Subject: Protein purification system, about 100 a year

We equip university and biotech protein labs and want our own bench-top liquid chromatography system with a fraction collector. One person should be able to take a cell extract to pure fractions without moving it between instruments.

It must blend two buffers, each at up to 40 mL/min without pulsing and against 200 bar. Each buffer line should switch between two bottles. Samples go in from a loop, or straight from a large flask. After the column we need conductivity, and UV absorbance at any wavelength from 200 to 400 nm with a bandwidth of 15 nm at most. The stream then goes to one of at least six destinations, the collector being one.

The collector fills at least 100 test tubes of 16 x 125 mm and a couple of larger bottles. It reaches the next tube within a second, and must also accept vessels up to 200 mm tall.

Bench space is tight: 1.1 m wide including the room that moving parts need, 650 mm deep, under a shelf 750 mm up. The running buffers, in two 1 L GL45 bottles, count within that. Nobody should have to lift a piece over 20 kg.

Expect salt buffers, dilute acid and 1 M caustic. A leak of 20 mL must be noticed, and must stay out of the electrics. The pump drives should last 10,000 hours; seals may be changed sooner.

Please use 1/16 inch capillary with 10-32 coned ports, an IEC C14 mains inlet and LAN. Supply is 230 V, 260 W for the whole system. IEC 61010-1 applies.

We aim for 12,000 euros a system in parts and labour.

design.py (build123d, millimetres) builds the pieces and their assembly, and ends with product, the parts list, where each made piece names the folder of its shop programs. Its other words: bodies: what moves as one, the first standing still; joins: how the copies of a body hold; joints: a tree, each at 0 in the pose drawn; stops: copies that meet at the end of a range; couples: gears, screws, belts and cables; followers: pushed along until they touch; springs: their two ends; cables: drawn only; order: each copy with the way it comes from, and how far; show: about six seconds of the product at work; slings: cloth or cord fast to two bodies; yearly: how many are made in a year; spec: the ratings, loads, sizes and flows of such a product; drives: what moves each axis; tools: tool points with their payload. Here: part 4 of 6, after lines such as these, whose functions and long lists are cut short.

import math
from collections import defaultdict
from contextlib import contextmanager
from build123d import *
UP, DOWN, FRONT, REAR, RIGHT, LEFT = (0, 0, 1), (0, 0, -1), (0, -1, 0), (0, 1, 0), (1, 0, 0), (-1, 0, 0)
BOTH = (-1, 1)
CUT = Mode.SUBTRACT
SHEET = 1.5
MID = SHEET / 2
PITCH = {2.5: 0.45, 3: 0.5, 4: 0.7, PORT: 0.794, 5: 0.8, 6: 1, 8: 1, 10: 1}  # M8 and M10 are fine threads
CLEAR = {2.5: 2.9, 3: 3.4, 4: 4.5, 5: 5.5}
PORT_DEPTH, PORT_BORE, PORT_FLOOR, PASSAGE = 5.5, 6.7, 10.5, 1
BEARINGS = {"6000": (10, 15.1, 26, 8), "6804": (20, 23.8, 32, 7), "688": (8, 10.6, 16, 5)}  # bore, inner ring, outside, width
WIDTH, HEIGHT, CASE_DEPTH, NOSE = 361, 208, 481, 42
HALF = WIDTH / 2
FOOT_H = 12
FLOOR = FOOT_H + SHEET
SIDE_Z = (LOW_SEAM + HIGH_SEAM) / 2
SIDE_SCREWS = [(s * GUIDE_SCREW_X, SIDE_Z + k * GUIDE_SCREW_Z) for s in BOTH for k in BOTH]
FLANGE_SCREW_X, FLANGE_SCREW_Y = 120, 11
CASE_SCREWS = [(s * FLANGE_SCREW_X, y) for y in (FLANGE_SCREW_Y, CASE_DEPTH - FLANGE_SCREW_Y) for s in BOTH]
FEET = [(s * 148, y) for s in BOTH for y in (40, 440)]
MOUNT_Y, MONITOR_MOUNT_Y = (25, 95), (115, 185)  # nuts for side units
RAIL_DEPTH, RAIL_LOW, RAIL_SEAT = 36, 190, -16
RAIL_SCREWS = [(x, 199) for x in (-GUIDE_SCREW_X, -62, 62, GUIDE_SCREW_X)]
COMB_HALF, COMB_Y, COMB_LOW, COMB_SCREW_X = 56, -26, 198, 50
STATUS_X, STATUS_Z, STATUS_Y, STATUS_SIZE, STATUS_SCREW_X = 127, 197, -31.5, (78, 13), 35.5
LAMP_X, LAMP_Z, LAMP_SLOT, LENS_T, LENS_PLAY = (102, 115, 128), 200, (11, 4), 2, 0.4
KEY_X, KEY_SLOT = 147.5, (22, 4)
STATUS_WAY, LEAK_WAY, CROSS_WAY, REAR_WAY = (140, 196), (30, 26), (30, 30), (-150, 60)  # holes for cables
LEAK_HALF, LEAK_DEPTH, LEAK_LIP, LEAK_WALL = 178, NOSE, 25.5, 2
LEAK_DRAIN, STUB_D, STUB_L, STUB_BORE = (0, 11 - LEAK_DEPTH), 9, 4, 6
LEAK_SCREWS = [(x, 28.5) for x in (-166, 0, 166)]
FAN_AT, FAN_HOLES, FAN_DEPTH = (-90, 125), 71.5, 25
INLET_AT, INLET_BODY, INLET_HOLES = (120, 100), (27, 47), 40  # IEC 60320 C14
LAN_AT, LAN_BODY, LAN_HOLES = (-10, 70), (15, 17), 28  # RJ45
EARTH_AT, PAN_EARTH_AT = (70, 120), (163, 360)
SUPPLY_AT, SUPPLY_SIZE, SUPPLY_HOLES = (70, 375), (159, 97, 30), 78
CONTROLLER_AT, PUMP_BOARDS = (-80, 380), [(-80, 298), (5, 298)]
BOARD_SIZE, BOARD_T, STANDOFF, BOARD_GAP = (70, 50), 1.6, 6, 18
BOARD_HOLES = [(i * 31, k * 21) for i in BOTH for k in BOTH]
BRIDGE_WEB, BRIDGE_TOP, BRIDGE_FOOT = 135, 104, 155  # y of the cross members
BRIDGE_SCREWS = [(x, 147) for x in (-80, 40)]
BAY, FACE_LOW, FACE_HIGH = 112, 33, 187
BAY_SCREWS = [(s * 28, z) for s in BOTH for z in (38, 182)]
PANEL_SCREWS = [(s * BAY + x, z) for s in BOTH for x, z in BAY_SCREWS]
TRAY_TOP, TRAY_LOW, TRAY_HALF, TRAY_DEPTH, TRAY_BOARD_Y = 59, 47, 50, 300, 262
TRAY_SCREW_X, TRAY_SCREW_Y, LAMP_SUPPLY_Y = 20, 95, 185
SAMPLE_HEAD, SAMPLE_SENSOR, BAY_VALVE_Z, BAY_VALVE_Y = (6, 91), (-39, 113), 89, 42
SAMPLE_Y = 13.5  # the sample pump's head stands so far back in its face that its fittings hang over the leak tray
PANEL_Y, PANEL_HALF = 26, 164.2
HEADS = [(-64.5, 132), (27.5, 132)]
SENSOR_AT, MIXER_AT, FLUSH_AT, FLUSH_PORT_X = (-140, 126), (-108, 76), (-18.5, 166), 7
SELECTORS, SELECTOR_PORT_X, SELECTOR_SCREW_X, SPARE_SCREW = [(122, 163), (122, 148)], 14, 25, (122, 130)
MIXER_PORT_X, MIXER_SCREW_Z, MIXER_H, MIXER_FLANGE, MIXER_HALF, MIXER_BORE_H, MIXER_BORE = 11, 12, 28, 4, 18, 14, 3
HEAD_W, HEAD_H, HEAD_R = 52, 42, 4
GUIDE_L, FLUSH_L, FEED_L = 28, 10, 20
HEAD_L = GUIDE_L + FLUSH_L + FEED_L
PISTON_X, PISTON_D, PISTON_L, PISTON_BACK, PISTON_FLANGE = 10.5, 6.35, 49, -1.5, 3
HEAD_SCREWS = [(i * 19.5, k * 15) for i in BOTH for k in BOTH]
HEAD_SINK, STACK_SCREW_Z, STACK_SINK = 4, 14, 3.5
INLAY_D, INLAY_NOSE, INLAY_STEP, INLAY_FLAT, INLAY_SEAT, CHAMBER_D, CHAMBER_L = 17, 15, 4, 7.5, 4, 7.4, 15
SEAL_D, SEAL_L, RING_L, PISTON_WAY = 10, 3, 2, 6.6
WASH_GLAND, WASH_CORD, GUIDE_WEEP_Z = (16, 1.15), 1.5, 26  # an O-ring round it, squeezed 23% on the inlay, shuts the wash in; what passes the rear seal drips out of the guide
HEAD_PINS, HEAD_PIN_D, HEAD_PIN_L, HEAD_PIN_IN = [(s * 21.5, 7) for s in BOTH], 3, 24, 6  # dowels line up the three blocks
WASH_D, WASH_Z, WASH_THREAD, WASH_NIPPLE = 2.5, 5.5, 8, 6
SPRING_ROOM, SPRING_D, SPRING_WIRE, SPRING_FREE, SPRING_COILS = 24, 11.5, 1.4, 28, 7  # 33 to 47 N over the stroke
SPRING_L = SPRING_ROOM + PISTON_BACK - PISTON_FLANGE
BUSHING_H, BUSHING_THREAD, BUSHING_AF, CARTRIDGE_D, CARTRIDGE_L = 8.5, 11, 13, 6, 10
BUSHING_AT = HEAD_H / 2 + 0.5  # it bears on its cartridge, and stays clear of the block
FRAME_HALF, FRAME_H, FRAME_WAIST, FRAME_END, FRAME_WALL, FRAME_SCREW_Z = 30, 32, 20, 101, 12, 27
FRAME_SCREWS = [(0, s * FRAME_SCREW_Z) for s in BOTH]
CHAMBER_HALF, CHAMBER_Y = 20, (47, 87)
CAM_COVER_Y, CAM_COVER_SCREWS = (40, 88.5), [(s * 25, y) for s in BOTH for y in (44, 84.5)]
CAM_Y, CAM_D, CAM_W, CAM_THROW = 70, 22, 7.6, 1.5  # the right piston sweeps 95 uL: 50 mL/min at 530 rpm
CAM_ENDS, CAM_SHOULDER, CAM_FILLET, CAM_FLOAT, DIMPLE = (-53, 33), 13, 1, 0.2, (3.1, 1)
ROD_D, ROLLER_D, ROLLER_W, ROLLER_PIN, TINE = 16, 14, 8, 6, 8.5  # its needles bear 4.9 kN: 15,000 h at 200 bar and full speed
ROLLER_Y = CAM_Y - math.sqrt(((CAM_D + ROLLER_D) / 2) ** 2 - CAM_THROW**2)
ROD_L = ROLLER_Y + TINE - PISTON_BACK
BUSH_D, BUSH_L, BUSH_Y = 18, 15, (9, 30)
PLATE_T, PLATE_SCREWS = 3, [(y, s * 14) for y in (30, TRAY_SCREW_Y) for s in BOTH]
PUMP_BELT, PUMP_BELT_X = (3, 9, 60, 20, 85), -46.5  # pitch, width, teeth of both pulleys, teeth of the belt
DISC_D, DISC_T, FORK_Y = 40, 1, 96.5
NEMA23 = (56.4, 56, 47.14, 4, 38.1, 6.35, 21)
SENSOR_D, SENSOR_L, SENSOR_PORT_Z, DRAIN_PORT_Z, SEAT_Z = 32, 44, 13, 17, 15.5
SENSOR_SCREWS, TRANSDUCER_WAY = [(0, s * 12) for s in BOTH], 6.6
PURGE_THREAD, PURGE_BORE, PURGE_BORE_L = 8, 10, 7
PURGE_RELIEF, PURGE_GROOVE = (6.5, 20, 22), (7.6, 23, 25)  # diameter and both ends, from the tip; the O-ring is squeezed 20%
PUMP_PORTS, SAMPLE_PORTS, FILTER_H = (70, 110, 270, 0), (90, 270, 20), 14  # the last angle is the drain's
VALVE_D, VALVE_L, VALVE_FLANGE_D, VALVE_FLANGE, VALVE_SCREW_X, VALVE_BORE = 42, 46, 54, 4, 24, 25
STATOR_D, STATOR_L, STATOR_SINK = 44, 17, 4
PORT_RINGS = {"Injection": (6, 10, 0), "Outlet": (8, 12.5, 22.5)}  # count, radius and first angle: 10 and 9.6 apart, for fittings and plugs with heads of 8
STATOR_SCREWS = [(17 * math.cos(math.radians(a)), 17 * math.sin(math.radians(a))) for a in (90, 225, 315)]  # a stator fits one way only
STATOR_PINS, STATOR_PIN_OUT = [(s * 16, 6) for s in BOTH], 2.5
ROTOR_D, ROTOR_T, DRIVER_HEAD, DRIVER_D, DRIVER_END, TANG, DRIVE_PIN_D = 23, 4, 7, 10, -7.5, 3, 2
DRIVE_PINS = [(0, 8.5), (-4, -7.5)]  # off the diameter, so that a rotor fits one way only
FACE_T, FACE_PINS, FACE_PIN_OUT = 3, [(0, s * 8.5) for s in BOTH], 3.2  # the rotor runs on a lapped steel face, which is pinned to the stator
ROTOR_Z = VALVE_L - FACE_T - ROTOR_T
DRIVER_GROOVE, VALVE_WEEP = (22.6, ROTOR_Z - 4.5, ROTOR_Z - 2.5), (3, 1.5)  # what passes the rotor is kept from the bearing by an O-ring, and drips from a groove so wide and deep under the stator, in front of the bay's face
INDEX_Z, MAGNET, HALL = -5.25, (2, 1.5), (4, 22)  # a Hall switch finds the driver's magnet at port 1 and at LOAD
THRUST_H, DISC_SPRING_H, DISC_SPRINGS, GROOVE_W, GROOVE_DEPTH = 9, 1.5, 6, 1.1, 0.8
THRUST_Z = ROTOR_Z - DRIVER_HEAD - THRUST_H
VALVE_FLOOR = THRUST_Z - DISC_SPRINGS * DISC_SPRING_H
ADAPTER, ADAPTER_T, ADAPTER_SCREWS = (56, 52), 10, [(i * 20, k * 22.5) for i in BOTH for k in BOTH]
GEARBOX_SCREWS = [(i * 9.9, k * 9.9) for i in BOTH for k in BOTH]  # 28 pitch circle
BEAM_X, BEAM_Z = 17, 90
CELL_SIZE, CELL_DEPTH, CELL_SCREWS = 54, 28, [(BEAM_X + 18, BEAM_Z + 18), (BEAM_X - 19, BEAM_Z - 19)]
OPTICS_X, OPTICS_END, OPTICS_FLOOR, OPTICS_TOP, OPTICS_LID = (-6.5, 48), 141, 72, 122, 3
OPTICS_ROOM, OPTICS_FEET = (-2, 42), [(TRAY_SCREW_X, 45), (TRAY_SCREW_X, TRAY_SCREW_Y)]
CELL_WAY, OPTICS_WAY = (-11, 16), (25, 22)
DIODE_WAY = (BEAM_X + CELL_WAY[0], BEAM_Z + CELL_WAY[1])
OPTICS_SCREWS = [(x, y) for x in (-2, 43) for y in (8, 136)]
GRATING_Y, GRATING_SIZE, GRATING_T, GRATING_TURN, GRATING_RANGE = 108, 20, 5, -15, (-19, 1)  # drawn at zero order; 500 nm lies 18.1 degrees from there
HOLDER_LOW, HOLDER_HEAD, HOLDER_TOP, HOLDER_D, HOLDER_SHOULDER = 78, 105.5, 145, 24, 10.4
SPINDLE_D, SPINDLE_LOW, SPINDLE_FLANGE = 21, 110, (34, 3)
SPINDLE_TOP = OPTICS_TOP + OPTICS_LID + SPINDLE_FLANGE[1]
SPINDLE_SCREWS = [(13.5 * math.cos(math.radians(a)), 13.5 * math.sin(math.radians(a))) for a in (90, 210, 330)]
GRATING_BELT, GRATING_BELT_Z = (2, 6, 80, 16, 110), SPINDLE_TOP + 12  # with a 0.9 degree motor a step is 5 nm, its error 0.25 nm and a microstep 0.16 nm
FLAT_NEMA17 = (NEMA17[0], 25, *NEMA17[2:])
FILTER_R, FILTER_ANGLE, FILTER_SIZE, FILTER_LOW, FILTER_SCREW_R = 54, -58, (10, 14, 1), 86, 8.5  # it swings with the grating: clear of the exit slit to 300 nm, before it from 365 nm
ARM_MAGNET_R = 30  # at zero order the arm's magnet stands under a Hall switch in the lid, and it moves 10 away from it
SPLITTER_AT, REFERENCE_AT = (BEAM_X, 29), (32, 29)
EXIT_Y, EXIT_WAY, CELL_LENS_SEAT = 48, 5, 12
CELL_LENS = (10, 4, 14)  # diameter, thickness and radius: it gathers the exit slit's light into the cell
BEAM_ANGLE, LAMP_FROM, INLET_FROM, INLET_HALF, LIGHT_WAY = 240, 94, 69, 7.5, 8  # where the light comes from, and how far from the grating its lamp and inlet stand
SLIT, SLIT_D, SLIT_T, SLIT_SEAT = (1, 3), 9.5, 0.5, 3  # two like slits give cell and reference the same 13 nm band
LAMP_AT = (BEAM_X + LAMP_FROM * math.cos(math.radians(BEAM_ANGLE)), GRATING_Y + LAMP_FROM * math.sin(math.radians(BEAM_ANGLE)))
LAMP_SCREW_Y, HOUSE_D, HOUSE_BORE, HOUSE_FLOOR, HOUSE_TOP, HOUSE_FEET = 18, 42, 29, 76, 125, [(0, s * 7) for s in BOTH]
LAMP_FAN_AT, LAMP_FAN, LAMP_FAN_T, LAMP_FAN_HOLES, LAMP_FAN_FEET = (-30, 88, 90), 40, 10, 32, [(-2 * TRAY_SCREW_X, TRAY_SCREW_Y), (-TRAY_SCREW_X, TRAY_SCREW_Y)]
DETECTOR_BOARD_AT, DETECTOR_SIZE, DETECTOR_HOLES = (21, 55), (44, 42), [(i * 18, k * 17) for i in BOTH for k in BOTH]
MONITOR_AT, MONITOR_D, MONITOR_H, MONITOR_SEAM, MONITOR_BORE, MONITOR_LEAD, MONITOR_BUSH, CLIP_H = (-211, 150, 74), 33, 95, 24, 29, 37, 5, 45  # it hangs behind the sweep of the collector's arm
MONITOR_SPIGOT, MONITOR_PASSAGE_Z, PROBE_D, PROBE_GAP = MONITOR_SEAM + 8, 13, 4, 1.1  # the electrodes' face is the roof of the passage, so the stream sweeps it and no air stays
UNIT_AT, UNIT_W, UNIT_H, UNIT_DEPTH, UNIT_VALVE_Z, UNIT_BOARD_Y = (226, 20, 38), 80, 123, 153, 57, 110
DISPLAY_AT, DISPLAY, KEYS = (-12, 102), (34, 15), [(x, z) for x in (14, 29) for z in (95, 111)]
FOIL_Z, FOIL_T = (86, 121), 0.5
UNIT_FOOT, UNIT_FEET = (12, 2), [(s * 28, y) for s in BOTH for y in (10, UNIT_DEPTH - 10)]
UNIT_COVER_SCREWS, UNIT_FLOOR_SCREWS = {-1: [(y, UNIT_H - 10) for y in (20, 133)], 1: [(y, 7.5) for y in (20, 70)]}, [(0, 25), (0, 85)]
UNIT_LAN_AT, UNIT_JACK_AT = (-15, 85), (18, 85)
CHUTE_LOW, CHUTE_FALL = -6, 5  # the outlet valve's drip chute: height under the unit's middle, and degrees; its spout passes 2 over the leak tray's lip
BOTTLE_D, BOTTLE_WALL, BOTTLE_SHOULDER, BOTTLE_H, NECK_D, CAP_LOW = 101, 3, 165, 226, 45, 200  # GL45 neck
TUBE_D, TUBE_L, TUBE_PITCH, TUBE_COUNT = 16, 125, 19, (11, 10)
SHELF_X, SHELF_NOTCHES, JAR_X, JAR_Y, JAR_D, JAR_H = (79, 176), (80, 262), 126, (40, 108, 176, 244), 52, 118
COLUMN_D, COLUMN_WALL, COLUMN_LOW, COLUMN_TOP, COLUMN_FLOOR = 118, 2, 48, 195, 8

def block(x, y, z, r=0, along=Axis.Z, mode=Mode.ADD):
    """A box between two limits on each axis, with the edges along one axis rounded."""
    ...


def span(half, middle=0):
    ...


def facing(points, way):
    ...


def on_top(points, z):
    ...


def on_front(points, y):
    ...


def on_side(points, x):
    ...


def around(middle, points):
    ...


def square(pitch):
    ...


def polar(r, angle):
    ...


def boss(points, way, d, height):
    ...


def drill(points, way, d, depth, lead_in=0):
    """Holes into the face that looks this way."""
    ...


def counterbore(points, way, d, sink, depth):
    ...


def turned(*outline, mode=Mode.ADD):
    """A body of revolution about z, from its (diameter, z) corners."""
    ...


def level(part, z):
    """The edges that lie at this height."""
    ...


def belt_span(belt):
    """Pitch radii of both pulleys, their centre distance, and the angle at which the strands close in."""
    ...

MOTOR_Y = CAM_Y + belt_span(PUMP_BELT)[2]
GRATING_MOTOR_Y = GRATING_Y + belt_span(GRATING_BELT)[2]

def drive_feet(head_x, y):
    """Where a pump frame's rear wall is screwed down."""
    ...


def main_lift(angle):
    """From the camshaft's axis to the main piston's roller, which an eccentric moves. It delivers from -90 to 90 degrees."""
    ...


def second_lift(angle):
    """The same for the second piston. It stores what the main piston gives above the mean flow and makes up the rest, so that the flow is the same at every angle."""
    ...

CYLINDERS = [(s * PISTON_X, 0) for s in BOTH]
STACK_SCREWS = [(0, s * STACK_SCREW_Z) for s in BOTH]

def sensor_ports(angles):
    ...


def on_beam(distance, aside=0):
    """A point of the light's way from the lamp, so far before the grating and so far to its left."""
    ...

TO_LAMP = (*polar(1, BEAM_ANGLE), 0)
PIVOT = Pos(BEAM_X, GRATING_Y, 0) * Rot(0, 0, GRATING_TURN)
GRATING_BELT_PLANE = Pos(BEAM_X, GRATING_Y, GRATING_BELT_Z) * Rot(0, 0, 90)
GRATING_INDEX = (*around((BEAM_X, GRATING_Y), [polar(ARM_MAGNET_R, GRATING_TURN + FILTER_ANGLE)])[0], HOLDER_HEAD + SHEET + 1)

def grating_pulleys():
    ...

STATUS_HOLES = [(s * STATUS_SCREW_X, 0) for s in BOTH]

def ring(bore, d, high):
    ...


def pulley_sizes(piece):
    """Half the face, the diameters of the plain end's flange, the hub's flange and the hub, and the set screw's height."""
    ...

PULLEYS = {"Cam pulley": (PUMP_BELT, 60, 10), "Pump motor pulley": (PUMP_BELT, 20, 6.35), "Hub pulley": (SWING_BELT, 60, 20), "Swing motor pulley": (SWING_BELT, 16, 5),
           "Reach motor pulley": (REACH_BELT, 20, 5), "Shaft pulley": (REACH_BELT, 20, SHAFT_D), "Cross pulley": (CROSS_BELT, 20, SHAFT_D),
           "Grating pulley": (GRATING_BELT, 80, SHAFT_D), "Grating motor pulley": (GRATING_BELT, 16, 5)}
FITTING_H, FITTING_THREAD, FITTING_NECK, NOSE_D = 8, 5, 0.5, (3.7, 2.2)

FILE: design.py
def bottle(d, wall, shoulder, neck, neck_low, high):
    with BuildPart() as glass:
        turned((0, 0), (d - 10, 0), (d, 5), (d, shoulder), (neck, neck_low), (neck, high), (neck - 2 * wall, high), (neck - 2 * wall, neck_low - 1), (d - 2 * wall, shoulder - 1), (d - 2 * wall, wall + 3), (d - 2 * wall - 6, wall), (0, wall))
        fillet(level(glass, shoulder) + level(glass, shoulder - 1), d / 6)
    return glass.part


def make_eluent_bottle():
    return bottle(BOTTLE_D, BOTTLE_WALL, BOTTLE_SHOULDER, NECK_D, CAP_LOW - 4, BOTTLE_H)


def make_fraction_bottle():
    with BuildPart() as glass:
        add(bottle(JAR_D, 1.5, JAR_H - 32, 36, JAR_H - 18, JAR_H))
        for z in (JAR_H - 4, JAR_H - 14):  # rim and neck ring
            turned((35, z), (41, z + 1), (41, z + 3), (35, z + 4))
    return glass.part


def make_bottle_cap():
    top = BOTTLE_H + 5
    with BuildPart() as cap:
        turned((NECK_D, CAP_LOW), (56, CAP_LOW), (56, CAP_LOW + 3), (54, CAP_LOW + 4), (53, top - 2), (50, top), (36, top), (36, BOTTLE_H), (NECK_D, BOTTLE_H))
        drill([(*polar(27.6, 15 * k), top) for k in range(24)], UP, 3.4, top - CAP_LOW - 6)  # grip flutes
    return cap.part


def make_cap_insert():
    top = BOTTLE_H + 5
    with BuildPart() as insert:
        turned((0, BOTTLE_H), (36, BOTTLE_H), (36, top), (41, top), (41, top + 3), (39, top + 4), (0, top + 4))
        drill([(s * 8, 0, top + 4) for s in BOTH], UP, 3.3, 9)
    return insert.part


def make_buffer_solution(high):
    d = BOTTLE_D - 2 * BOTTLE_WALL - 0.2
    with BuildPart() as liquid:
        turned((0, BOTTLE_WALL), (d - 6, BOTTLE_WALL), (d, BOTTLE_WALL + 3), (d, high), (0, high))
    return liquid.part


def make_test_tube():
    r, wall = TUBE_D / 2, 0.8
    with BuildPart() as tube:
        for radius, mode in ((r, Mode.ADD), (r - wall, CUT)):
            with Locations((0, 0, r)):
                Sphere(radius, arc_size2=0, align=(Align.CENTER, Align.CENTER, Align.MAX), mode=mode)
                Cylinder(radius, TUBE_L - r, align=(Align.CENTER, Align.CENTER, Align.MIN), mode=mode)
    return tube.part


# ================================================================ Bought parts: electrics and optics

def make_power_supply():
    long, wide, high = SUPPLY_SIZE
    with BuildPart() as supply:
        block(span(long / 2), span(wide / 2), (0, high))
        block((long / 2 - 14, long / 2), (2 - wide / 2, wide / 2), (8, high), mode=CUT)
        block((long / 2 - 13, long / 2 - 1), (-25, 42), (8, 18))  # terminals: L, N, earth, two minus, two plus
        for k in range(-4, 4):
            block(span(2, 15 * k), span(35), (high - 1, high), mode=CUT)
        drill([(s * SUPPLY_HOLES / 2, 0, 0) for s in BOTH], DOWN, 3, 5.5)
    return supply.part


def make_lamp_supply():
    with BuildPart() as supply:
        block(span(40), span(30), (0, 32), 2)
        drill([(s * TRAY_SCREW_X, 0, 0) for s in BOTH], DOWN, 3, 7.5)
    return supply.part


def make_fan():
    with BuildPart() as fan:
        block(span(40), span(40), (0, FAN_DEPTH), 5)
        drill([(0, 0, FAN_DEPTH)], UP, 76, FAN_DEPTH)
        boss([(0, 0, 0)], UP, 32, 4)
        for arms in ((39, 2), (2, 39)):
            block(span(arms[0]), span(arms[1]), (0, 3))
        boss([(0, 0, 4)], UP, 6, 12)
        drill(on_top(square(FAN_HOLES), 0), DOWN, CLEAR[4], FAN_DEPTH)
    return fan.part


def make_fan_rotor():
    with BuildPart() as rotor:
        boss([(0, 0, 4.5)], UP, 32, 19.5)
        with Locations(*[Rot(0, 0, k * 360 / 7) * Pos(25, 0, 14) * Rot(45, 0, 0) for k in range(7)]):
            Box(22, 20, 1.2)
        drill([(0, 0, 4.5)], DOWN, 6.1, 12)
    return rotor.part


def make_lamp_fan():
    with BuildPart() as fan:
        block(span(LAMP_FAN / 2), span(LAMP_FAN / 2), (0, LAMP_FAN_T), 3)
        drill([(0, 0, LAMP_FAN_T)], UP, LAMP_FAN - 2, LAMP_FAN_T)
        for arms in ((LAMP_FAN / 2, 1), (1, LAMP_FAN / 2)):
            block(span(arms[0]), span(arms[1]), (0, 1.5))
        boss([(0, 0, 0)], UP, 20, 2)
        boss([(0, 0, 2)], UP, 4, 5)
        drill(on_top(square(LAMP_FAN_HOLES), 0), DOWN, CLEAR[3], LAMP_FAN_T)
    return fan.part


def make_lamp_fan_rotor():
    with BuildPart() as rotor:
        boss([(0, 0, 2.4)], UP, 20, 7)
        with Locations(*[Rot(0, 0, k * 360 / 7) * Pos(13.5, 0, 6) * Rot(40, 0, 0) for k in range(7)]):
            Box(9, 8, 0.8)
        drill([(0, 0, 2.4)], DOWN, 4.1, 5)
    return rotor.part


def make_mains_inlet():
    wide, high = INLET_BODY
    with BuildPart() as inlet:
        block(span(INLET_HOLES / 2 + 4), span(high / 2 + 2), (0, 3), 4)
        block(span(wide / 2), span(high / 2), (-25, 0))
        block(span(12), (-21, -5), (-14, 3), 2, mode=CUT)
        block(span(9), (9, 21), (3, 6), 1)  # rocker
        drill([(s * INLET_HOLES / 2, 0, 3) for s in BOTH], UP, CLEAR[3], 3)
    return inlet.part


def make_lan_socket():
    wide, high = LAN_BODY
    with BuildPart() as socket:
        block(span(wide / 2 + 5), span(LAN_HOLES / 2 + 4), (0, 3), 3)
        block(span(wide / 2), span(high / 2), (-16, 0))
        block(span(5.9), span(4.2), (-11, 3), mode=CUT)
        drill([(0, s * LAN_HOLES / 2, 3) for s in BOTH], UP, CLEAR[3], 3)
    return socket.part


def make_dc_jack():
    with BuildPart() as jack:
        turned((0, -13), (6.5, -13), (6.5, -8), (8, -8), (8, 0), (10, 0), (10, 2), (5.6, 2), (5.6, -7), (2, -7), (2, 0), (0, 0))
    return jack.part


def make_earth_tag():
    with BuildPart() as tag:
        boss([(0, 0, 0)], UP, 8, 0.8)
        block((0, 16), span(2), (0, 0.8))
        block((9, 16), span(2), (0, 4), 1, Axis.X)
        drill([(0, 0, 0)], DOWN, 4.3, 1)
    return tag.part


def make_standby_key():
    with BuildPart() as key:
        with BuildSketch():
            SlotOverall(*KEY_SLOT)
        extrude(amount=3)
    return key.part


def make_membrane_key():
    with BuildPart() as key:
        with BuildSketch():
            SlotOverall(11, 6.5)
        extrude(amount=0.8)
    return key.part


def make_display():
    with BuildPart() as display:
        block(span(DISPLAY[0] / 2), span(DISPLAY[1] / 2), (-SHEET, 0))
        block(span(DISPLAY[0] / 2 + 3), span(DISPLAY[1] / 2 + 4), (-SHEET - 4, -SHEET))
    return display.part


def make_leak_sensor():
    with BuildPart() as sensor:
        block(span(8), span(5), (0, 9), 1)
    return sensor.part


def make_light_barrier():
    with BuildPart() as fork:
        block((-12, 4), span(4), (0, 7.5))
        block((-12, -5), span(4), (2, 5), mode=CUT)
        counterbore([(0, 0, 7.5)], UP, 3, 4.5, 7.5)
    return fork.part


def make_home_sensor():
    with BuildPart() as sensor:
        block(span(4), (-8.5, 4), (0, 3), 1)
        drill([(0, 0, 3)], UP, CLEAR[3], 3)
    return sensor.part


def make_index_magnet():
    return ring(0, *MAGNET)


def make_index_sensor():
    return ring(0, *HALL)


def make_carriage_lamp():
    with BuildPart() as lamp:
        turned((0, -5), (3, -5), (3, 0.5), (1.6, 1.3), (0, 1.3))
    return lamp.part


def make_deuterium_lamp():
    with BuildPart() as lamp:
        turned((0, -46), (22, -46), (28, -42), (28, 0), (24, 0), (24, 16), (0, 16))
        block(span(16), span(LAMP_SCREW_Y + 4), (0, 3), 8)
        drill([(0, s * LAMP_SCREW_Y, 3) for s in BOTH], UP, CLEAR[3], 3)
    return lamp.part


def make_grating():
    with BuildPart() as grating:
        block(span(GRATING_SIZE / 2), (0, GRATING_T), span(GRATING_SIZE / 2, BEAM_Z))
    return grating.part


def make_slit():
    with BuildPart() as slit:
        boss([(0, 0, 0)], UP, SLIT_D, SLIT_T)
        block(span(SLIT[0] / 2), span(SLIT[1] / 2), (0, SLIT_T), mode=CUT)
    return slit.part


def make_order_filter():
    wide, high, thick = FILTER_SIZE
    with BuildPart() as glass:
        block((FILTER_R, FILTER_R + thick), span(wide / 2), (FILTER_LOW, FILTER_LOW + high))
    return glass.part


def make_cell_lens():
    d, thick, radius = CELL_LENS
    with BuildPart() as lens:
        with BuildSketch(Plane.XZ):
            Rectangle(d / 2, 2 * thick, align=(Align.MIN, Align.CENTER))
            for s in BOTH:
                with Locations((0, s * (radius - thick / 2))):
                    Circle(radius, mode=Mode.INTERSECT)
        revolve()
    return lens.part


def make_light_seal():
    return ring(6, SLIT_D, LAMP_FROM - HOUSE_D / 2 - INLET_FROM + SLIT_SEAT - SLIT_T)


def optic_mount(turn, size):
    with BuildPart() as mount:
        block(span(5), (-5, 13), (0, 3))
        with Locations(Rot(0, 0, turn)):
            Box(*size, BEAM_Z - OPTICS_FLOOR + 6, align=(Align.CENTER, Align.CENTER, Align.MIN))
        drill([(0, 9, 3)], UP, CLEAR[3], 3)
    return mount.part


def make_beam_splitter():
    return optic_mount(-45, (12, 1))  # it turns a part of the beam toward the reference diode


def make_reference_diode():
    return optic_mount(0, (5, 10))


def make_signal_diode():
    return ring(0, 9.1, 5)


# ================================================================ Putting it together

FORWARD, BACKWARD, OVER, HERE = Rot(90, 0, 0), Rot(-90, 0, 0), Rot(180, 0, 0), Location()
places, bodies = defaultdict(list), defaultdict(list, frame=[])
joins, joints, couples, followers, drives, stops, springs, cables, flows = ([] for _ in range(9))
sites, carriers, orders = [HERE], ["frame"], [[]]


def point(spot):
    return [round(v, 3) for v in (sites[-1] * Pos(*spot)).position]


def heading(way):
    return [round(v, 5) for v in (sites[-1] * Pos(*way)).position - sites[-1].position]


def step(names, way, travel, path=None, **how):
    moves = {"path": [heading(move) for move in path]} if path else {} if how else {"from": heading(way), "travel": travel}
    orders[-1].append({"put": names, **moves, **how})


def copy_of(piece, spot, body):
    places[piece].append(sites[-1] * spot)
    bodies[body or carriers[-1]].append(name := f"{piece}-{len(places[piece])}")
    return name


def put(piece, *spots, way=UP, travel=60, body=None, join=None, **how):
    """One step of the assembly: copies of a piece, the way they come from, and (other copy, kind) if they are joined."""
    names = [copy_of(piece, spot, body) for spot in spots or [HERE]]
    step(names, way, travel, **how)
    if join:
        joins.extend([name, *join] for name in names)
    return names[0] if len(names) == 1 else names


def put_unit(fixed, moving, spot, body, way=UP, travel=60, turned_to=None):
    """The two parts of a bought unit."""
    names = [copy_of(fixed, spot, None), copy_of(moving, turned_to or spot, body)]
    step(names, way, travel)
    return names


def screws(size, points, way, body=None):
    return put(f"Screw {size}", *facing(points, way), way=way, travel=float(size.rpartition("x")[2]) + 8, body=body)


@contextmanager
def site(spot=HERE, body=None):
    sites.append(sites[-1] * spot)
    carriers.append(body or carriers[-1])
    yield
    sites.pop()
    carriers.pop()


@contextmanager
def group(name, spot=HERE, way=UP, travel=100, body=None, path=None):
    """What is built aside, and then comes in as one."""
    orders.append([])
    with site(spot, body):
        yield
    steps = orders.pop()
    orders[-1].append({"group": name, "steps": steps})
    step([f"@{name}"], way, travel, path)


def joint(name, kind, at, axis, limits=None, on=None, **more):
    """A joint that moves the body of the same name."""
    joints.append({"name": name, "type": kind, "on": on or carriers[-1], "moves": name, "at": point(at), "axis": heading(axis), **({"range": list(limits)} if limits else {}), **more})


def pulley_spot(belt, second, toward):
    """A pulley's place in its belt's plane: in mesh, with the set screw near that angle."""
    r1, r2, centres, lean = belt_span(belt)
    run, pitch, turn = centres * math.cos(lean) / belt[0], belt[0], 360 / belt[3 if second else 2]
    tooth = 90 - math.degrees(lean + ((math.ceil(run - 0.5) + 0.5 - run) * pitch / r2 if second else -pitch / 2 / r1))
    return Pos(centres * second, 0, 0) * Rot(0, 0, tooth + turn * round((toward - tooth) / turn))


def put_pulley(piece, spot, body, way, flat=0):
    bore = PULLEYS[piece][2]
    name = put(piece, spot, way=way, travel=40, body=body)
    with site(spot):
        screws("set M3x4", [(bore / 2 - flat + 4, 0, pulley_sizes(piece)[-1])], RIGHT, body)
    return name


def put_bearing(size, spot, body, way, seat):
    rings = put_unit(f"Outer ring {size}", f"Inner ring {size}", spot, body, way, 60)
    joins.append([rings[size == "6000"], seat, "press"])
    return rings


def put_boards(at, z, *boards):
    """A stack of boards on four standoffs that end at z."""
    holes = around(at, BOARD_HOLES)
    for k, board in enumerate(boards):
        if k:
            put("Board spacer", *facing(on_top(holes, z), UP), travel=15)
            z += BOARD_GAP
        put(board, Pos(*at, z), travel=30)
        z += BOARD_T
    screws("button M3x6", on_top(holes, z), UP)


def put_standoffs(at, z, sheet):
    put("Board standoff", *facing(on_top(around(at, BOARD_HOLES), z), UP), way=DOWN, travel=15, join=(sheet, "press"))


def put_nuts(sheet, points, way):
    put("Case nut", *facing(points, way), way=way, travel=8, join=(sheet, "press"))


def put_wall_nuts(wall, y, inward, more=()):
    flange = [(s * FLANGE_SCREW_X, y + inward * FLANGE_SCREW_Y) for s in BOTH]
    put_nuts(wall, on_top(flange, FLOOR + SHEET), UP)
    put_nuts(wall, on_top(flange, HEIGHT - 2 * SHEET), DOWN)
    put_nuts(wall, on_front([*SIDE_SCREWS, *more], y + inward * 2 * SHEET), (0, inward, 0))


def put_front_frame(more=()):
    put_wall_nuts(put("Front frame"), 0, 1, [*RAIL_SCREWS, *LEAK_SCREWS, *PANEL_SCREWS, *more])


def put_lan_socket(spot, sheet=None):
    holes = [(0, s * LAN_HOLES / 2) for s in BOTH]
    with site(spot):
        if sheet:
            put_nuts(sheet, on_top(holes, -SHEET), DOWN)
        put("LAN socket", travel=25)
        screws("button M3x8", on_top(holes, 3), UP)
        if not sheet:
            put("Socket nut", *facing(on_top(holes, -COLUMN_WALL - 0.1), DOWN), path=[(0, 0, -20), (0, 70, 0)])


def put_feet(sheet):
    put("Foot nut", *facing(on_top(FEET, FLOOR), UP), travel=10, join=(sheet, "press"))
    return put("Module foot", *facing(on_top(FEET, FOOT_H), UP), way=DOWN, travel=10)


def put_earth(spot, sheet):
    with site(spot):
        put("Earth stud", way=DOWN, join=(sheet, "press"))
        put("Earth tag", Pos(0, 0, SHEET))
        put("Earth nut", Pos(0, 0, SHEET + 0.8))


def put_grommet(at, y):
    put("Grommet", Pos(at[0], y, at[1]) * BACKWARD, way=REAR, travel=8)


def put_fittings(points, way, piece="Fitting"):
    put(piece, *facing(points, way), way=way, travel=PORT_FLOOR + 2)


def passage(start, end, bore, bar, **valve):
    flows.append({"of": "water", "bar": bar, "in": point(start), "out": point(end), "bore": bore, **valve})


def pump_drive(name):
    across, width = lambda x, y: Plane((x, y, 0), x_dir=REAR, z_dir=RIGHT).location, BEARINGS["6000"][3]
    motor, belt_plane = f"{name} motor", across(PUMP_BELT_X, CAM_Y)
    big, small = (belt_plane * pulley_spot(PUMP_BELT, k, 90) for k in (0, 1))
    frame = put("Pump frame")
    for y in BUSH_Y[::-1]:
        put("Rod bush", *facing([(s * PISTON_X, y, 0) for s in BOTH], REAR), way=FRONT, join=(frame, "press"))
    with group(f"{name} camshaft", way=LEFT):
        cam = put("Camshaft", across(0, CAM_Y), body=name)
        put_bearing("6000", across(CHAMBER_HALF, CAM_Y), name, RIGHT, cam)
        put_bearing("6000", across(-FRAME_HALF, CAM_Y), name, LEFT, cam)
    with group(f"{name} motor plate", way=LEFT):
        put("Pump motor plate", across(-FRAME_HALF - PLATE_T, 0))
        stepper_parts = put_unit("Pump stepper", "Pump stepper shaft", across(-FRAME_HALF, MOTOR_Y) * OVER, motor, RIGHT, turned_to=small * Pos(0, 0, -FRAME_HALF - PUMP_BELT_X) * OVER)
        screws("button M4x8", on_side(around((MOTOR_Y, 0), square(NEMA23[2])), -FRAME_HALF - PLATE_T), LEFT)
    screws("button M4x10", on_side(PLATE_SCREWS, -FRAME_HALF - PLATE_T), LEFT)
    wheels = put_pulley("Pump motor pulley", small, motor, LEFT, 0.5), put_pulley("Cam pulley", big, name, LEFT, DIMPLE[1])
    belt = put("Pump belt", belt_plane, in_place="wound")  # it is slipped over the pulleys with the motor slid inward, and tensioned in the slots
    put("Position disc", across(CAM_ENDS[1], CAM_Y), way=RIGHT, body=name)
    screws("button M4x6", [(CAM_ENDS[1] + DISC_T, CAM_Y, 0)], RIGHT, name)
    put("Light barrier", across(FRAME_HALF, FORK_Y), path=[(0, 7, 0), (20, 0, 0)])
    screws("button M3x8", [(FRAME_HALF + 3, FORK_Y, 0)], RIGHT)
    joint(name, "hinge", (0, CAM_Y, 0), RIGHT)
    joint(motor, "hinge", (PUMP_BELT_X, MOTOR_Y, 0), RIGHT)
    couples.append({"follows": motor, "drive": name, "between": list(wheels), "belt": belt})
    drives.append({"joint": name, "by": stepper_parts, "rated": 0.75, "peak": 2.1, "speed": 3180, "brake": False})
    for s, lift in ((1, main_lift), (-1, second_lift)):
        travel = [lift(0) - lift(angle) for angle in range(360)]
        piston, wheel = piston_of(name, s), f"{piston_of(name, s)} roller"
        with group(f"{piston} rod", Pos(s * PISTON_X, PISTON_BACK, 0) * BACKWARD, FRONT, body=piston):
            rod = put("Push rod")
            with group(wheel, Pos(-ROLLER_W / 2, 0, ROD_L - TINE) * Rot(0, 90, 0), body=wheel):
                roller = put("Roller")
                put("Needle set", Pos(0, 0, 0.2), travel=15)
            put("Roller pin", Pos(-7, 0, ROD_L - TINE) * Rot(0, 90, 0), way=RIGHT, join=(rod, "press"))
        joint(piston, "slide", (s * PISTON_X, BUSH_Y[1], 0), REAR, (round(min(travel) - 0.1, 2), round(max(travel) + 0.1, 2)))
        joint(wheel, "hinge", (s * PISTON_X, ROLLER_Y, 0), RIGHT, on=piston)
        followers.append({"joint": piston, "between": [roller, cam], "toward": 1})
    for s in BOTH:  # the chamber is filled a third with grease; the bearings are sealed
        put("Cam cover", Pos(0, 0, s * (FRAME_WAIST + MID) - MID), way=(0, 0, s), travel=20)
        screws("button M3x6", on_top(CAM_COVER_SCREWS, s * (FRAME_WAIST + SHEET)), (0, 0, s))


def piston_of(pump, side):
    return f"{pump} {'main' if side > 0 else 'second'} piston"


BUSHING_TOP = BUSHING_AT + BUSHING_H


def pump_head(name):
    feed, middle = GUIDE_L + FLUSH_L, HEAD_L - FEED_L / 2
    pair = lambda z: [Pos(x, y, z) for x, y in CYLINDERS]
    with site(FORWARD):
        with group(f"{name} head"):
            feed_block = put("Feed block", Pos(0, 0, feed))
            put("Head pin", *[Pos(x, y, feed + HEAD_PIN_IN - HEAD_PIN_L) for x, y in HEAD_PINS], way=DOWN, join=(feed_block, "press"))
            put("Cylinder inlay", *pair(feed), way=DOWN)
            put("Piston seal", *pair(feed + RING_L), way=DOWN)
            for s in BOTH:
                for piece, x in (("Check cartridge", PISTON_X), ("Dummy cartridge", -PISTON_X)):
                    put(piece, *facing([(x, s * INLAY_FLAT, middle)], (0, s, 0)), way=(0, s, 0))
                put("Port bushing", *[Pos(x, s * BUSHING_AT, middle) * Rot(-90 * s, 0, 0) for x, _ in CYLINDERS], way=(0, s, 0))
                for x, _ in CYLINDERS:
                    put_fittings([(x, s * BUSHING_TOP, middle)], (0, s, 0), "Tube adapter" if s < 0 < x else "Fitting")
            put("Backing ring", *pair(feed), way=DOWN)
            put("Support ring", *pair(feed - RING_L), way=DOWN)
            put("Wash seal", *pair(feed - WASH_GLAND[1] / 2), way=DOWN)
            put("Flushing block", Pos(0, 0, GUIDE_L), way=DOWN)
            put("Wash nipple", *facing([(x, HEAD_H / 2, GUIDE_L + WASH_Z) for x, _ in CYLINDERS], REAR), way=REAR, travel=12)
            screws("set M3x6", [(-HEAD_W / 2, 0, GUIDE_L + WASH_Z)], LEFT)  # plugs the wash passage, with PTFE tape
            put("Piston seal", *pair(GUIDE_L), way=DOWN)
            put("Piston guide", way=DOWN)
            screws("cap M3x40", on_top(STACK_SCREWS, STACK_SINK), DOWN)
            for s in BOTH:
                x, piston = s * PISTON_X, piston_of(name, s)
                spring = put("Piston spring", Pos(x, 0, SPRING_ROOM - SPRING_L), way=DOWN)
                put("Piston", Pos(x, 0, -PISTON_BACK), way=DOWN, body=piston)
                springs.append({"copy": spring, "from": ["frame", point((x, 0, SPRING_ROOM))], "to": [piston, point((x, 0, SPRING_ROOM - SPRING_L))]})
        screws("cap M4x65", on_top(HEAD_SCREWS, HEAD_L - HEAD_SINK), UP)
        top = BUSHING_TOP + FITTING_H
        lead(1.6, CAPILLARY, (PISTON_X, top, middle), (PISTON_X, top + PISTON_X, middle), (-PISTON_X, top + PISTON_X, middle), (-PISTON_X, top, middle))


def pump(name, at, y, path, screw="button M4x8", face=0):
    with site(Pos(at[0], y, at[1])):
        with group(f"{name} drive", path=path):
            pump_drive(name)
            if face:
                put("Head plate", way=FRONT, travel=20)
        if face:
            put("Head spacer", *facing(on_front(FRAME_SCREWS, 0), FRONT), way=LEFT, travel=20)
        screws(screw, on_front(FRAME_SCREWS, -face), FRONT)


def pressure_sensor(piece, at, y, angles, purge):
    with site(Pos(at[0], y, at[1]) * FORWARD):
        with group(piece.lower()):
            body = put(piece)
            with group(purge, Pos(0, 0, SEAT_Z), body=purge):
                screw = put("Purge screw")
                put("Purge seal", Pos(0, 0, sum(PURGE_GROOVE[1:]) / 2), in_place="opened")  # stretched over the stem into its groove
            for angle, z in sensor_ports(angles):
                way, r = (*polar(1, angle), 0), SENSOR_D / 2
                if angle == 270:
                    put_fittings([(0, -r, z)], way, "Inline filter")
                    r += FILTER_H
                put_fittings([(*polar(r, angle), z)], way)
        screws("button M3x8", on_top(SENSOR_SCREWS, -SHEET), DOWN)
        put("Pressure transducer", OVER, way=DOWN, travel=15)
        joint(purge, "screw", (0, 0, SENSOR_L), UP, (0, 360 * (SENSOR_L - SEAT_Z) / PITCH[PURGE_THREAD]), pitch=PITCH[PURGE_THREAD], holds_by=[screw, body], comes_out=True)
        passage((*polar(6, angles[0]), SENSOR_PORT_Z), (*polar(6, angles[-1]), DRAIN_PORT_Z), 0.75, 200, open={purge: 720}, shut={purge: 0})

def rotary_valve(name, kind, bar, limits=None):
    """About the front face of the sheet that carries it."""
    back = -SHEET - ADAPTER_T
    with group(f"{name} drive", way=DOWN, path=[(0, 0, -14), (0, 90, 0)]):
        motor = put_unit("Valve gearmotor", "Valve gearmotor shaft", Pos(0, 0, back), name, turned_to=Pos(0, 0, back) * Rot(0, 0, 90))
        adapter = put("Valve adapter", Pos(0, 0, back))
        screws("cap M3x12", on_top(GEARBOX_SCREWS, -SHEET - 3.5), UP)
        put("Index sensor", *facing([(0, DRIVER_D / 2 + 1, INDEX_Z)], REAR), way=REAR, travel=25, join=(adapter, "glue"))
    screws("button M3x8", on_top(ADAPTER_SCREWS, 0), UP)
    with group(f"{name} head"):
        body = put("Valve body")
        put("Stator pin", *[Pos(x, y, VALVE_L + STATOR_PIN_OUT - 6) for x, y in STATOR_PINS], join=(body, "press"))
        for k in range(DISC_SPRINGS):  # in series
            put("Disc spring", Pos(0, 0, VALVE_FLOOR + (k + k % 2) * DISC_SPRING_H) * (OVER if k % 2 else HERE))
        put_unit("Thrust housing washer", "Thrust shaft washer", Pos(0, 0, THRUST_Z), name)
        with group(f"{name} driver", body=name):
            driver = put("Valve driver")
            put("Drive pin", *[Pos(x, y, ROTOR_Z - 4) for x, y in DRIVE_PINS], join=(driver, "press"))
            put("Index magnet", *facing([(0, DRIVER_D / 2 - MAGNET[1] - 0.2, INDEX_Z)], REAR), way=REAR, travel=5, join=(driver, "glue"))
            put("Driver seal", Pos(0, 0, sum(DRIVER_GROOVE[1:]) / 2), in_place="opened")
        put(f"{kind} rotor", Pos(0, 0, ROTOR_Z), body=name)
        with group(f"{name} face"):
            face = put(f"{kind} face", Pos(0, 0, VALVE_L - FACE_T))
            put("Stator pin", *[Pos(x, y, VALVE_L + FACE_PIN_OUT - 6) for x, y in FACE_PINS], join=(face, "press"))
        put(f"{kind} stator", Pos(0, 0, VALVE_L))
        screws("cap M4x20", on_top(STATOR_SCREWS, VALVE_L + STATOR_L - STATOR_SINK), UP)
    screws("cap M3x12", [(s * VALVE_SCREW_X, 0, VALVE_FLANGE) for s in BOTH], UP)
    joint(name, "hinge", (0, 0, THRUST_Z), UP, limits)
    count, radius, first = PORT_RINGS[kind]
    mouth, shut = VALVE_L + STATOR_L - 2, 360 / count
    inlet = polar(radius, shut) if kind == "Injection" else (0, 0)
    passage((*inlet, mouth), (*polar(radius, first), mouth), 0.75, bar, open={name: 0}, shut={name: shut})
    drives.append({"joint": name, "by": motor, "rated": 2.3, "peak": 4.5, "speed": 200, "brake": False})


def module_base(name, drive_boards=()):
    """Pan, supply, boards and rear panel, which both modules share."""
    pan = put("Floor pan")
    feet = put_feet(pan)
    put_earth(Pos(*PAN_EARTH_AT, FOOT_H) * Rot(0, 0, 90), pan)
    for board, at in (("Controller board", CONTROLLER_AT), *[("Drive board", at) for at in drive_boards]):
        put_standoffs(at, FOOT_H, pan)
        put_boards(at, FOOT_H + STANDOFF, board)
    put("Power supply", Pos(*SUPPLY_AT, FLOOR))
    screws("button M3x6", [(SUPPLY_AT[0] + s * SUPPLY_HOLES / 2, SUPPLY_AT[1], FOOT_H) for s in BOTH], DOWN)
    wall = CASE_DEPTH - SHEET
    with group(f"{name} rear", way=REAR):
        panel, inlet = put("Rear panel"), around(INLET_AT, [(s * INLET_HOLES / 2, 0) for s in BOTH])
        put_wall_nuts(panel, CASE_DEPTH, -1, inlet)
        put_earth(Pos(EARTH_AT[0], wall, EARTH_AT[1]) * FORWARD, panel)
        put_unit("Fan", "Fan rotor", Pos(FAN_AT[0], wall - SHEET, FAN_AT[1]) * FORWARD, f"{name} fan", FRONT)
        screws("button M4x35", on_front(around(FAN_AT, square(FAN_HOLES)), wall), REAR)
        put("Fan nut", *facing(on_front(around(FAN_AT, square(FAN_HOLES)), wall - SHEET - FAN_DEPTH), FRONT), way=FRONT, travel=12)
        put("Mains inlet", Pos(INLET_AT[0], wall, INLET_AT[1]) * BACKWARD, way=REAR)
        screws("button M3x8", on_front(inlet, wall + 3), REAR)
        put_lan_socket(Pos(LAN_AT[0], wall, LAN_AT[1]) * BACKWARD, panel)
    screws("button M3x6", on_top(CASE_SCREWS[2:], FOOT_H), DOWN)
    joint(f"{name} fan", "hinge", (FAN_AT[0], wall - 15, FAN_AT[1]), REAR)
    return feet


def leak_tray(name, lowest=False):
    """It goes on while the case is open, and its sensor's lead is drawn through frame and cross member to the controller."""
    with group(f"{name} leak tray", way=FRONT):
        tray = put("Leak tray")
        put("Leak sensor", Pos(LEAK_WAY[0], -17, FOOT_H + LEAK_WALL), join=(tray, "glue"))
        if lowest:
            put("Waste elbow", Pos(*LEAK_DRAIN, 0), way=DOWN, travel=10, join=(tray, "glue"))
    screws("button M3x8", on_front(LEAK_SCREWS, -LEAK_WALL), FRONT)
    put_grommet(LEAK_WAY, SHEET)
    put_grommet(CROSS_WAY, BRIDGE_WEB - MID)


def module_covers(name):
    sides = [Pos(0, 0, SIDE_Z), Pos(0, 0, SIDE_Z) * Rot(0, 180, 0)]
    for spot, way in zip(sides, (RIGHT, LEFT)):
        with group(f"{name} {'right' if way == RIGHT else 'left'} side", spot, way):
            put_nuts(put("Side panel"), [(HALF - SHEET, y, 0) for y in MOUNT_Y + MONITOR_MOUNT_Y], LEFT)
    screws("button M3x6", on_front(SIDE_SCREWS, CASE_DEPTH), REAR)
    put("Side guide", *sides, way=FRONT)
    screws("cap M3x12", on_front(SIDE_SCREWS, -6), FRONT)
    with group(f"{name} rail", way=FRONT):
        rail = put("Front rail")
        for piece, xs in (("Dark lens", LAMP_X[:2]), ("Lit lens", LAMP_X[2:]), ("Standby key", [KEY_X])):
            put(piece, *[Pos(x, LENS_T - NOSE, LAMP_Z) * FORWARD for x in xs], way=FRONT, join=(rail, "glue"))
        put("Status board", Pos(STATUS_X, STATUS_Y + BOARD_T, STATUS_Z) * FORWARD, way=REAR)
        screws("tapping 2.9x9.5", on_front(around((STATUS_X, STATUS_Z), STATUS_HOLES), STATUS_Y + BOARD_T), REAR)
        put("Top guide", Pos(0, COMB_Y, COMB_LOW))
        screws("tapping 2.9x9.5", [(s * COMB_SCREW_X, COMB_Y, COMB_LOW + 3) for s in BOTH], UP)
    screws("cap M3x20", on_front(RAIL_SCREWS, RAIL_SEAT + SHEET), FRONT)
    put_grommet(STATUS_WAY, SHEET)


def module_lid():
    """It goes on last, when every lead is plugged in."""
    put_grommet(REAR_WAY, CASE_DEPTH - 2 * SHEET)
    lid = put("Lid")
    screws("button M3x6", on_top(CASE_SCREWS, HEIGHT), UP)
    return lid


def binary_pump():
    module_base("pump", PUMP_BOARDS)
    with group("pump front", travel=220):
        put_front_frame()
        with group("pump panel", way=FRONT):
            panel = put("Pump panel")
            for s in BOTH:
                put("Recess cheek", Plane.YZ.offset(s * (PANEL_HALF + MID) - MID).location, way=(s, 0, 0), travel=10, join=(panel, "weld"))
            fittings = around(MIXER_AT, [(0, s * MIXER_SCREW_Z) for s in BOTH]) + [(x + s * SELECTOR_SCREW_X, z) for x, z in SELECTORS for s in BOTH]
            put_nuts(panel, on_front([*fittings, SPARE_SCREW], PANEL_Y + SHEET), REAR)
            screws("button M3x6", on_front([SPARE_SCREW], PANEL_Y), FRONT)
        screws("button M3x6", on_front(PANEL_SCREWS, 0), FRONT)
        with site(Pos(FLUSH_AT[0], PANEL_Y + SHEET, FLUSH_AT[1]) * FORWARD):
            put("Flush pump", way=DOWN)
            put("Barb nut", *[Pos(s * FLUSH_PORT_X, 0, SHEET) for s in BOTH])
        for name, head in zip(("pump A", "pump B"), HEADS):
            pump(name, head, PANEL_Y, [(0, 220, 0)])
        put_nuts(put("Drive bridge", way=DOWN), on_top(BRIDGE_SCREWS, FLOOR + SHEET), UP)
        screws("button M3x8", on_top([spot for x, _ in HEADS for spot in drive_feet(x, PANEL_Y)], HEADS[0][1] - FRAME_H - SHEET), DOWN)
        pressure_sensor("Pump sensor block", SENSOR_AT, PANEL_Y, PUMP_PORTS, "pump purge")
        with site(Pos(MIXER_AT[0], PANEL_Y, MIXER_AT[1]) * FORWARD):
            with group("mixer"):
                mixer = put("Mixer")
                put("Mixing elements", *facing([(0, 0, MIXER_BORE_H)], RIGHT), way=RIGHT, join=(mixer, "press"))
                put("Mixer plug", *facing([(MIXER_HALF, 0, MIXER_BORE_H)], LEFT), way=RIGHT, travel=10, join=(mixer, "weld"))
                put_fittings([(s * MIXER_PORT_X, 0, MIXER_H) for s in BOTH], UP, "Black fitting")
            screws("cap M3x8", [(0, s * MIXER_SCREW_Z, MIXER_FLANGE) for s in BOTH], UP)
        for x, z in SELECTORS:
            with site(Pos(x, PANEL_Y, z) * FORWARD):
                put("Selection valve")
                screws("button M3x8", [(s * SELECTOR_SCREW_X, 0, 3) for s in BOTH], UP)
                put_fittings([(s * SELECTOR_PORT_X, 0, 12) for s in BOTH], UP, "Blind plug")
                put_fittings([(0, 0, 12)], UP, "Tube adapter")
        for name, (x, z) in zip(("pump A", "pump B"), HEADS):
            with site(Pos(x, PANEL_Y, z)):
                pump_head(name)
    screws("button M3x6", on_top(CASE_SCREWS[:2] + BRIDGE_SCREWS, FOOT_H), DOWN)
    leak_tray("pump", lowest=True)
    module_covers("pump")
    return module_lid()


@contextmanager
def plug_in(name, bay):
    with site(Pos(bay * BAY, 0, 0)):
        with group(f"{name} plug-in", way=FRONT, travel=TRAY_DEPTH + 20):
            face = put(f"{name.capitalize()} face")
            tray = put("Bay tray", way=REAR, join=(face, "weld"))
            put_standoffs((0, TRAY_BOARD_Y), TRAY_TOP - SHEET, tray)
            yield
            put_boards((0, TRAY_BOARD_Y), TRAY_TOP - SHEET + STANDOFF, "Drive board")
        screws("cap M3x6", on_front(BAY_SCREWS, 0), FRONT)


def from_under_the_tray(size, y=TRAY_SCREW_Y):
    screws(size, [(s * TRAY_SCREW_X, y, TRAY_TOP - SHEET) for s in BOTH], DOWN)


def optical_lid():
    """The lid with the grating's spindle and its motor."""
    lid, axis, (big, small) = OPTICS_TOP + OPTICS_LID, Pos(BEAM_X, GRATING_Y, 0), grating_pulleys()
    plate = put("Optical lid", Pos(0, 0, OPTICS_TOP))
    with group("grating bearings", axis):
        housing = put("Spindle housing")
        put_bearing("688", Pos(0, 0, SPINDLE_TOP - BEARINGS["688"][3]), "grating", UP, housing)
        put("Spindle sleeve", Pos(0, 0, SPINDLE_LOW + BEARINGS["688"][3]), way=DOWN, body="grating")
        put_bearing("688", Pos(0, 0, SPINDLE_LOW), "grating", DOWN, housing)
    screws("button M3x6", on_top(around((BEAM_X, GRATING_Y), SPINDLE_SCREWS), SPINDLE_TOP), UP)
    with group("grating spindle", PIVOT, DOWN, body="grating"):
        holder = put("Grating holder")
        put("Grating", way=FRONT, join=(holder, "glue"))
        with group("filter arm", Rot(0, 0, FILTER_ANGLE)):
            lever = put("Filter arm")
            put("Order filter", way=RIGHT, travel=10, join=(lever, "glue"))
            put("Index magnet", Pos(ARM_MAGNET_R, 0, HOLDER_HEAD), travel=5, join=(lever, "glue"))
        screws("button M3x6", [(0, FILTER_SCREW_R, HOLDER_HEAD + SHEET)], UP)
    put("Index sensor", Pos(*GRATING_INDEX), travel=25, join=(plate, "glue"))
    wheel = put_pulley("Grating pulley", big, "grating", UP, DIMPLE[1])
    motor = put_unit("Grating stepper", "Grating stepper shaft", Pos(BEAM_X, GRATING_MOTOR_Y, OPTICS_TOP), "grating motor", DOWN, turned_to=small * OVER * Pos(0, 0, OPTICS_TOP - GRATING_BELT_Z))
    screws("button M3x8", on_top(around((BEAM_X, GRATING_MOTOR_Y), square(FLAT_NEMA17[2])), lid), UP)
    return motor, [put_pulley("Grating motor pulley", small, "grating motor", UP, 0.5), wheel]


def detector():
    lid = OPTICS_TOP + OPTICS_LID
    with group("optical bench", path=[(0, 2, 0), (0, 0, 120)]):
        housing = put("Optical housing")
        with site(Plane((*on_beam(INLET_FROM - SLIT_SEAT), BEAM_Z), x_dir=(*polar(1, BEAM_ANGLE + 90), 0), z_dir=TO_LAMP).location):
            put("Slit", travel=10, join=(housing, "glue"))
            put("Light seal", Pos(0, 0, SLIT_T), travel=10, join=(housing, "glue"))
        put("Slit", Pos(BEAM_X, EXIT_Y, BEAM_Z) * FORWARD, way=FRONT, join=(housing, "glue"))
        put("Cell lens", Pos(BEAM_X, CELL_LENS_SEAT - 1.2, BEAM_Z) * FORWARD, way=FRONT, travel=15, join=(housing, "glue"))
        put("Beam splitter", Pos(*SPLITTER_AT, OPTICS_FLOOR))
        put("Reference diode", Pos(*REFERENCE_AT, OPTICS_FLOOR))
        screws("button M3x8", on_top(around((0, 9), [SPLITTER_AT, REFERENCE_AT]), OPTICS_FLOOR + 3), UP)
    with group("lamp", Pos(*LAMP_AT, 0), LEFT):
        put("Lamp house")
        put("Deuterium lamp", Pos(0, 0, HOUSE_TOP))
        screws("button M3x8", [(0, s * LAMP_SCREW_Y, HOUSE_TOP + 3) for s in BOTH], UP)
    x, y, z = LAMP_FAN_AT
    with group("lamp cooler"):
        put_nuts(put("Fan bracket"), on_top(LAMP_FAN_FEET, TRAY_TOP + SHEET), UP)
        put_unit("Lamp fan", "Lamp fan rotor", Pos(x, y, z) * FORWARD, "lamp fan", FRONT)
        holes = around((x, z), square(LAMP_FAN_HOLES))
        screws("button M3x16", on_front(holes, y - LAMP_FAN_T), FRONT)
        put("Socket nut", *facing(on_front(holes, y + SHEET), REAR), way=REAR, travel=10)
    screws("button M3x8", on_top(OPTICS_FEET + LAMP_FAN_FEET + around(LAMP_AT, HOUSE_FEET), TRAY_TOP - SHEET), DOWN)
    joint("lamp fan", "hinge", (x, y - LAMP_FAN_T / 2, z), REAR)
    put("Lamp supply", Pos(0, LAMP_SUPPLY_Y, TRAY_TOP))
    from_under_the_tray("button M3x8", LAMP_SUPPLY_Y)
    put("Face grommet", Pos(DIODE_WAY[0], 0, DIODE_WAY[1]) * BACKWARD, way=FRONT, travel=8)  # on the signal diode's lead, which is drawn into the open housing
    with group("flow cell", Pos(BEAM_X, 0, BEAM_Z) * FORWARD, FRONT):
        holder = put("Cell holder")
        put("Signal diode", Pos(0, 0, 17), way=DOWN, join=(holder, "glue"))
        put("Flow cell", way=DOWN)
    screws("cap M4x30", on_front(CELL_SCREWS[:1], 5.5 - CELL_DEPTH), FRONT)
    put("Cell screw", *facing(on_front(CELL_SCREWS[1:], -CELL_DEPTH), FRONT), way=FRONT)
    with group("optical lid"):
        motor, wheels = optical_lid()
    screws("button M3x8", on_top(OPTICS_SCREWS, lid), UP)
    put("Lid grommet", Pos(*OPTICS_WAY, OPTICS_TOP), travel=8)
    belt = put("Grating belt", GRATING_BELT_PLANE, in_place="wound")
    holes = around(DETECTOR_BOARD_AT, DETECTOR_HOLES)
    put("Floor spacer", *facing(on_top(holes, lid), UP), travel=15)
    put("Detector board", Pos(*DETECTOR_BOARD_AT, lid + STANDOFF), travel=30)
    screws("button M3x6", on_top(holes, lid + STANDOFF + BOARD_T), UP)
    joint("grating", "hinge", (BEAM_X, GRATING_Y, SPINDLE_TOP), UP, GRATING_RANGE)
    joint("grating motor", "hinge", (BEAM_X, GRATING_MOTOR_Y, GRATING_BELT_Z), UP)
    couples.append({"follows": "grating motor", "drive": "grating", "between": wheels, "belt": belt})
    drives.append({"joint": "grating", "by": motor, "rated": 0.3, "peak": 0.6, "speed": 60, "brake": False})


def bay_unit():
    feet = module_base("bay unit")
    with group("bay rail"):
        put_nuts(put("Bay rail"), on_top(BRIDGE_SCREWS, FLOOR + SHEET), UP)
    with group("bay frame", way=FRONT):
        put_front_frame(BAY_SCREWS)
    screws("button M3x6", on_top(CASE_SCREWS[:2] + BRIDGE_SCREWS, FOOT_H), DOWN)
    leak_tray("bay unit")
    with plug_in("detector", -1):
        detector()
    with plug_in("valve", 0):
        with group("injection valve", path=[(0, 25, 0), (0, 0, 150)]):
            put_nuts(put("Valve bracket"), [(s * TRAY_SCREW_X, TRAY_SCREW_Y, TRAY_TOP + SHEET) for s in BOTH], UP)
            with site(Pos(0, BAY_VALVE_Y, BAY_VALVE_Z) * FORWARD):
                rotary_valve("injection valve", "Injection", 200, (0, 60))
        from_under_the_tray("button M3x6")
    with plug_in("sample", 1):
        pump("sample pump", SAMPLE_HEAD, SAMPLE_Y, [(0, 10, 0), (0, 0, 150)], "button M4x20", SAMPLE_Y)
        from_under_the_tray("button M3x8", TRAY_SCREW_Y + SAMPLE_Y)
        pressure_sensor("Sample sensor block", SAMPLE_SENSOR, 0, SAMPLE_PORTS, "sample purge")
        with site(Pos(SAMPLE_HEAD[0], SAMPLE_Y, SAMPLE_HEAD[1])):
            pump_head("sample pump")
    module_covers("bay unit")
    put("Monitor bracket", way=LEFT)
    screws("button M3x6", [(-HALF - SHEET, y, SIDE_Z) for y in MONITOR_MOUNT_Y], LEFT)
    with group("conductivity monitor", Pos(*MONITOR_AT)):
        base = put("Monitor base")
        put("Conductivity cell", Pos(0, 0, MONITOR_SPIGOT), join=(base, "glue"))
        sleeve = put("Monitor sleeve", Pos(0, 0, MONITOR_SEAM), travel=80, join=(base, "glue"))
        put("Cable bush", Pos(0, MONITOR_BORE / 2 - 0.5, MONITOR_LEAD) * BACKWARD, way=REAR, travel=8, join=(sleeve, "press"))
    screws("button M3x8", [(*MONITOR_AT[:2], MONITOR_AT[2] - SHEET)], DOWN)
    with site(Pos(*MONITOR_AT)):
        passage(*[(0, s * (MONITOR_D / 2 - 2), MONITOR_PASSAGE_Z) for s in BOTH], 0.75, 10)
    return feet, module_lid()


def valve_unit():
    put("Unit bracket", way=RIGHT)
    screws("button M3x6", [(HALF + SHEET, y, SIDE_Z) for y in MOUNT_Y], RIGHT)
    with site(Pos(*UNIT_AT)):
        with group("valve unit", way=RIGHT):
            chassis = put("Unit chassis")
            put_nuts(chassis, on_top(UNIT_FLOOR_SCREWS, SHEET), UP)
            for s in BOTH:
                put_nuts(chassis, on_side(UNIT_COVER_SCREWS[s], s * (UNIT_W / 2 - 2 * SHEET)), (-s, 0, 0))
            put_standoffs((0, UNIT_BOARD_Y), 0, chassis)
            put_boards((0, UNIT_BOARD_Y), STANDOFF, "Drive board", "Controller board")
            with site(Pos(0, 0, UNIT_VALVE_Z) * FORWARD):
                rotary_valve("outlet valve", "Outlet", 50)
            put("Display", Pos(DISPLAY_AT[0], 0, DISPLAY_AT[1]) * FORWARD, way=REAR, travel=10, join=(chassis, "glue"))
            foil = put("Key foil", way=FRONT, join=(chassis, "glue"))
            put("Membrane key", *[Pos(x, -FOIL_T, z) * FORWARD for x, z in KEYS], way=FRONT, join=(foil, "glue"))
            put_lan_socket(Pos(UNIT_LAN_AT[0], UNIT_DEPTH, UNIT_LAN_AT[1]) * BACKWARD, chassis)
            with site(Pos(UNIT_JACK_AT[0], UNIT_DEPTH, UNIT_JACK_AT[1]) * BACKWARD):
                put("DC jack")
                put("Jack nut", Pos(0, 0, -SHEET - 4), way=DOWN, travel=12)
            put("Unit foot", *facing(on_top(UNIT_FEET, 0), DOWN), way=DOWN, travel=10, join=(chassis, "glue"))
            put("Unit cover", travel=130)
            put("Drip chute", Pos(0, 0, CHUTE_LOW) * Rot(0, -CHUTE_FALL, 0), way=FRONT, join=(chassis, "glue"))
            for s in BOTH:
                screws("button M3x6", on_side(UNIT_COVER_SCREWS[s], s * UNIT_W / 2), (s, 0, 0))
        screws("button M3x6", on_top(UNIT_FLOOR_SCREWS, -SHEET), DOWN)
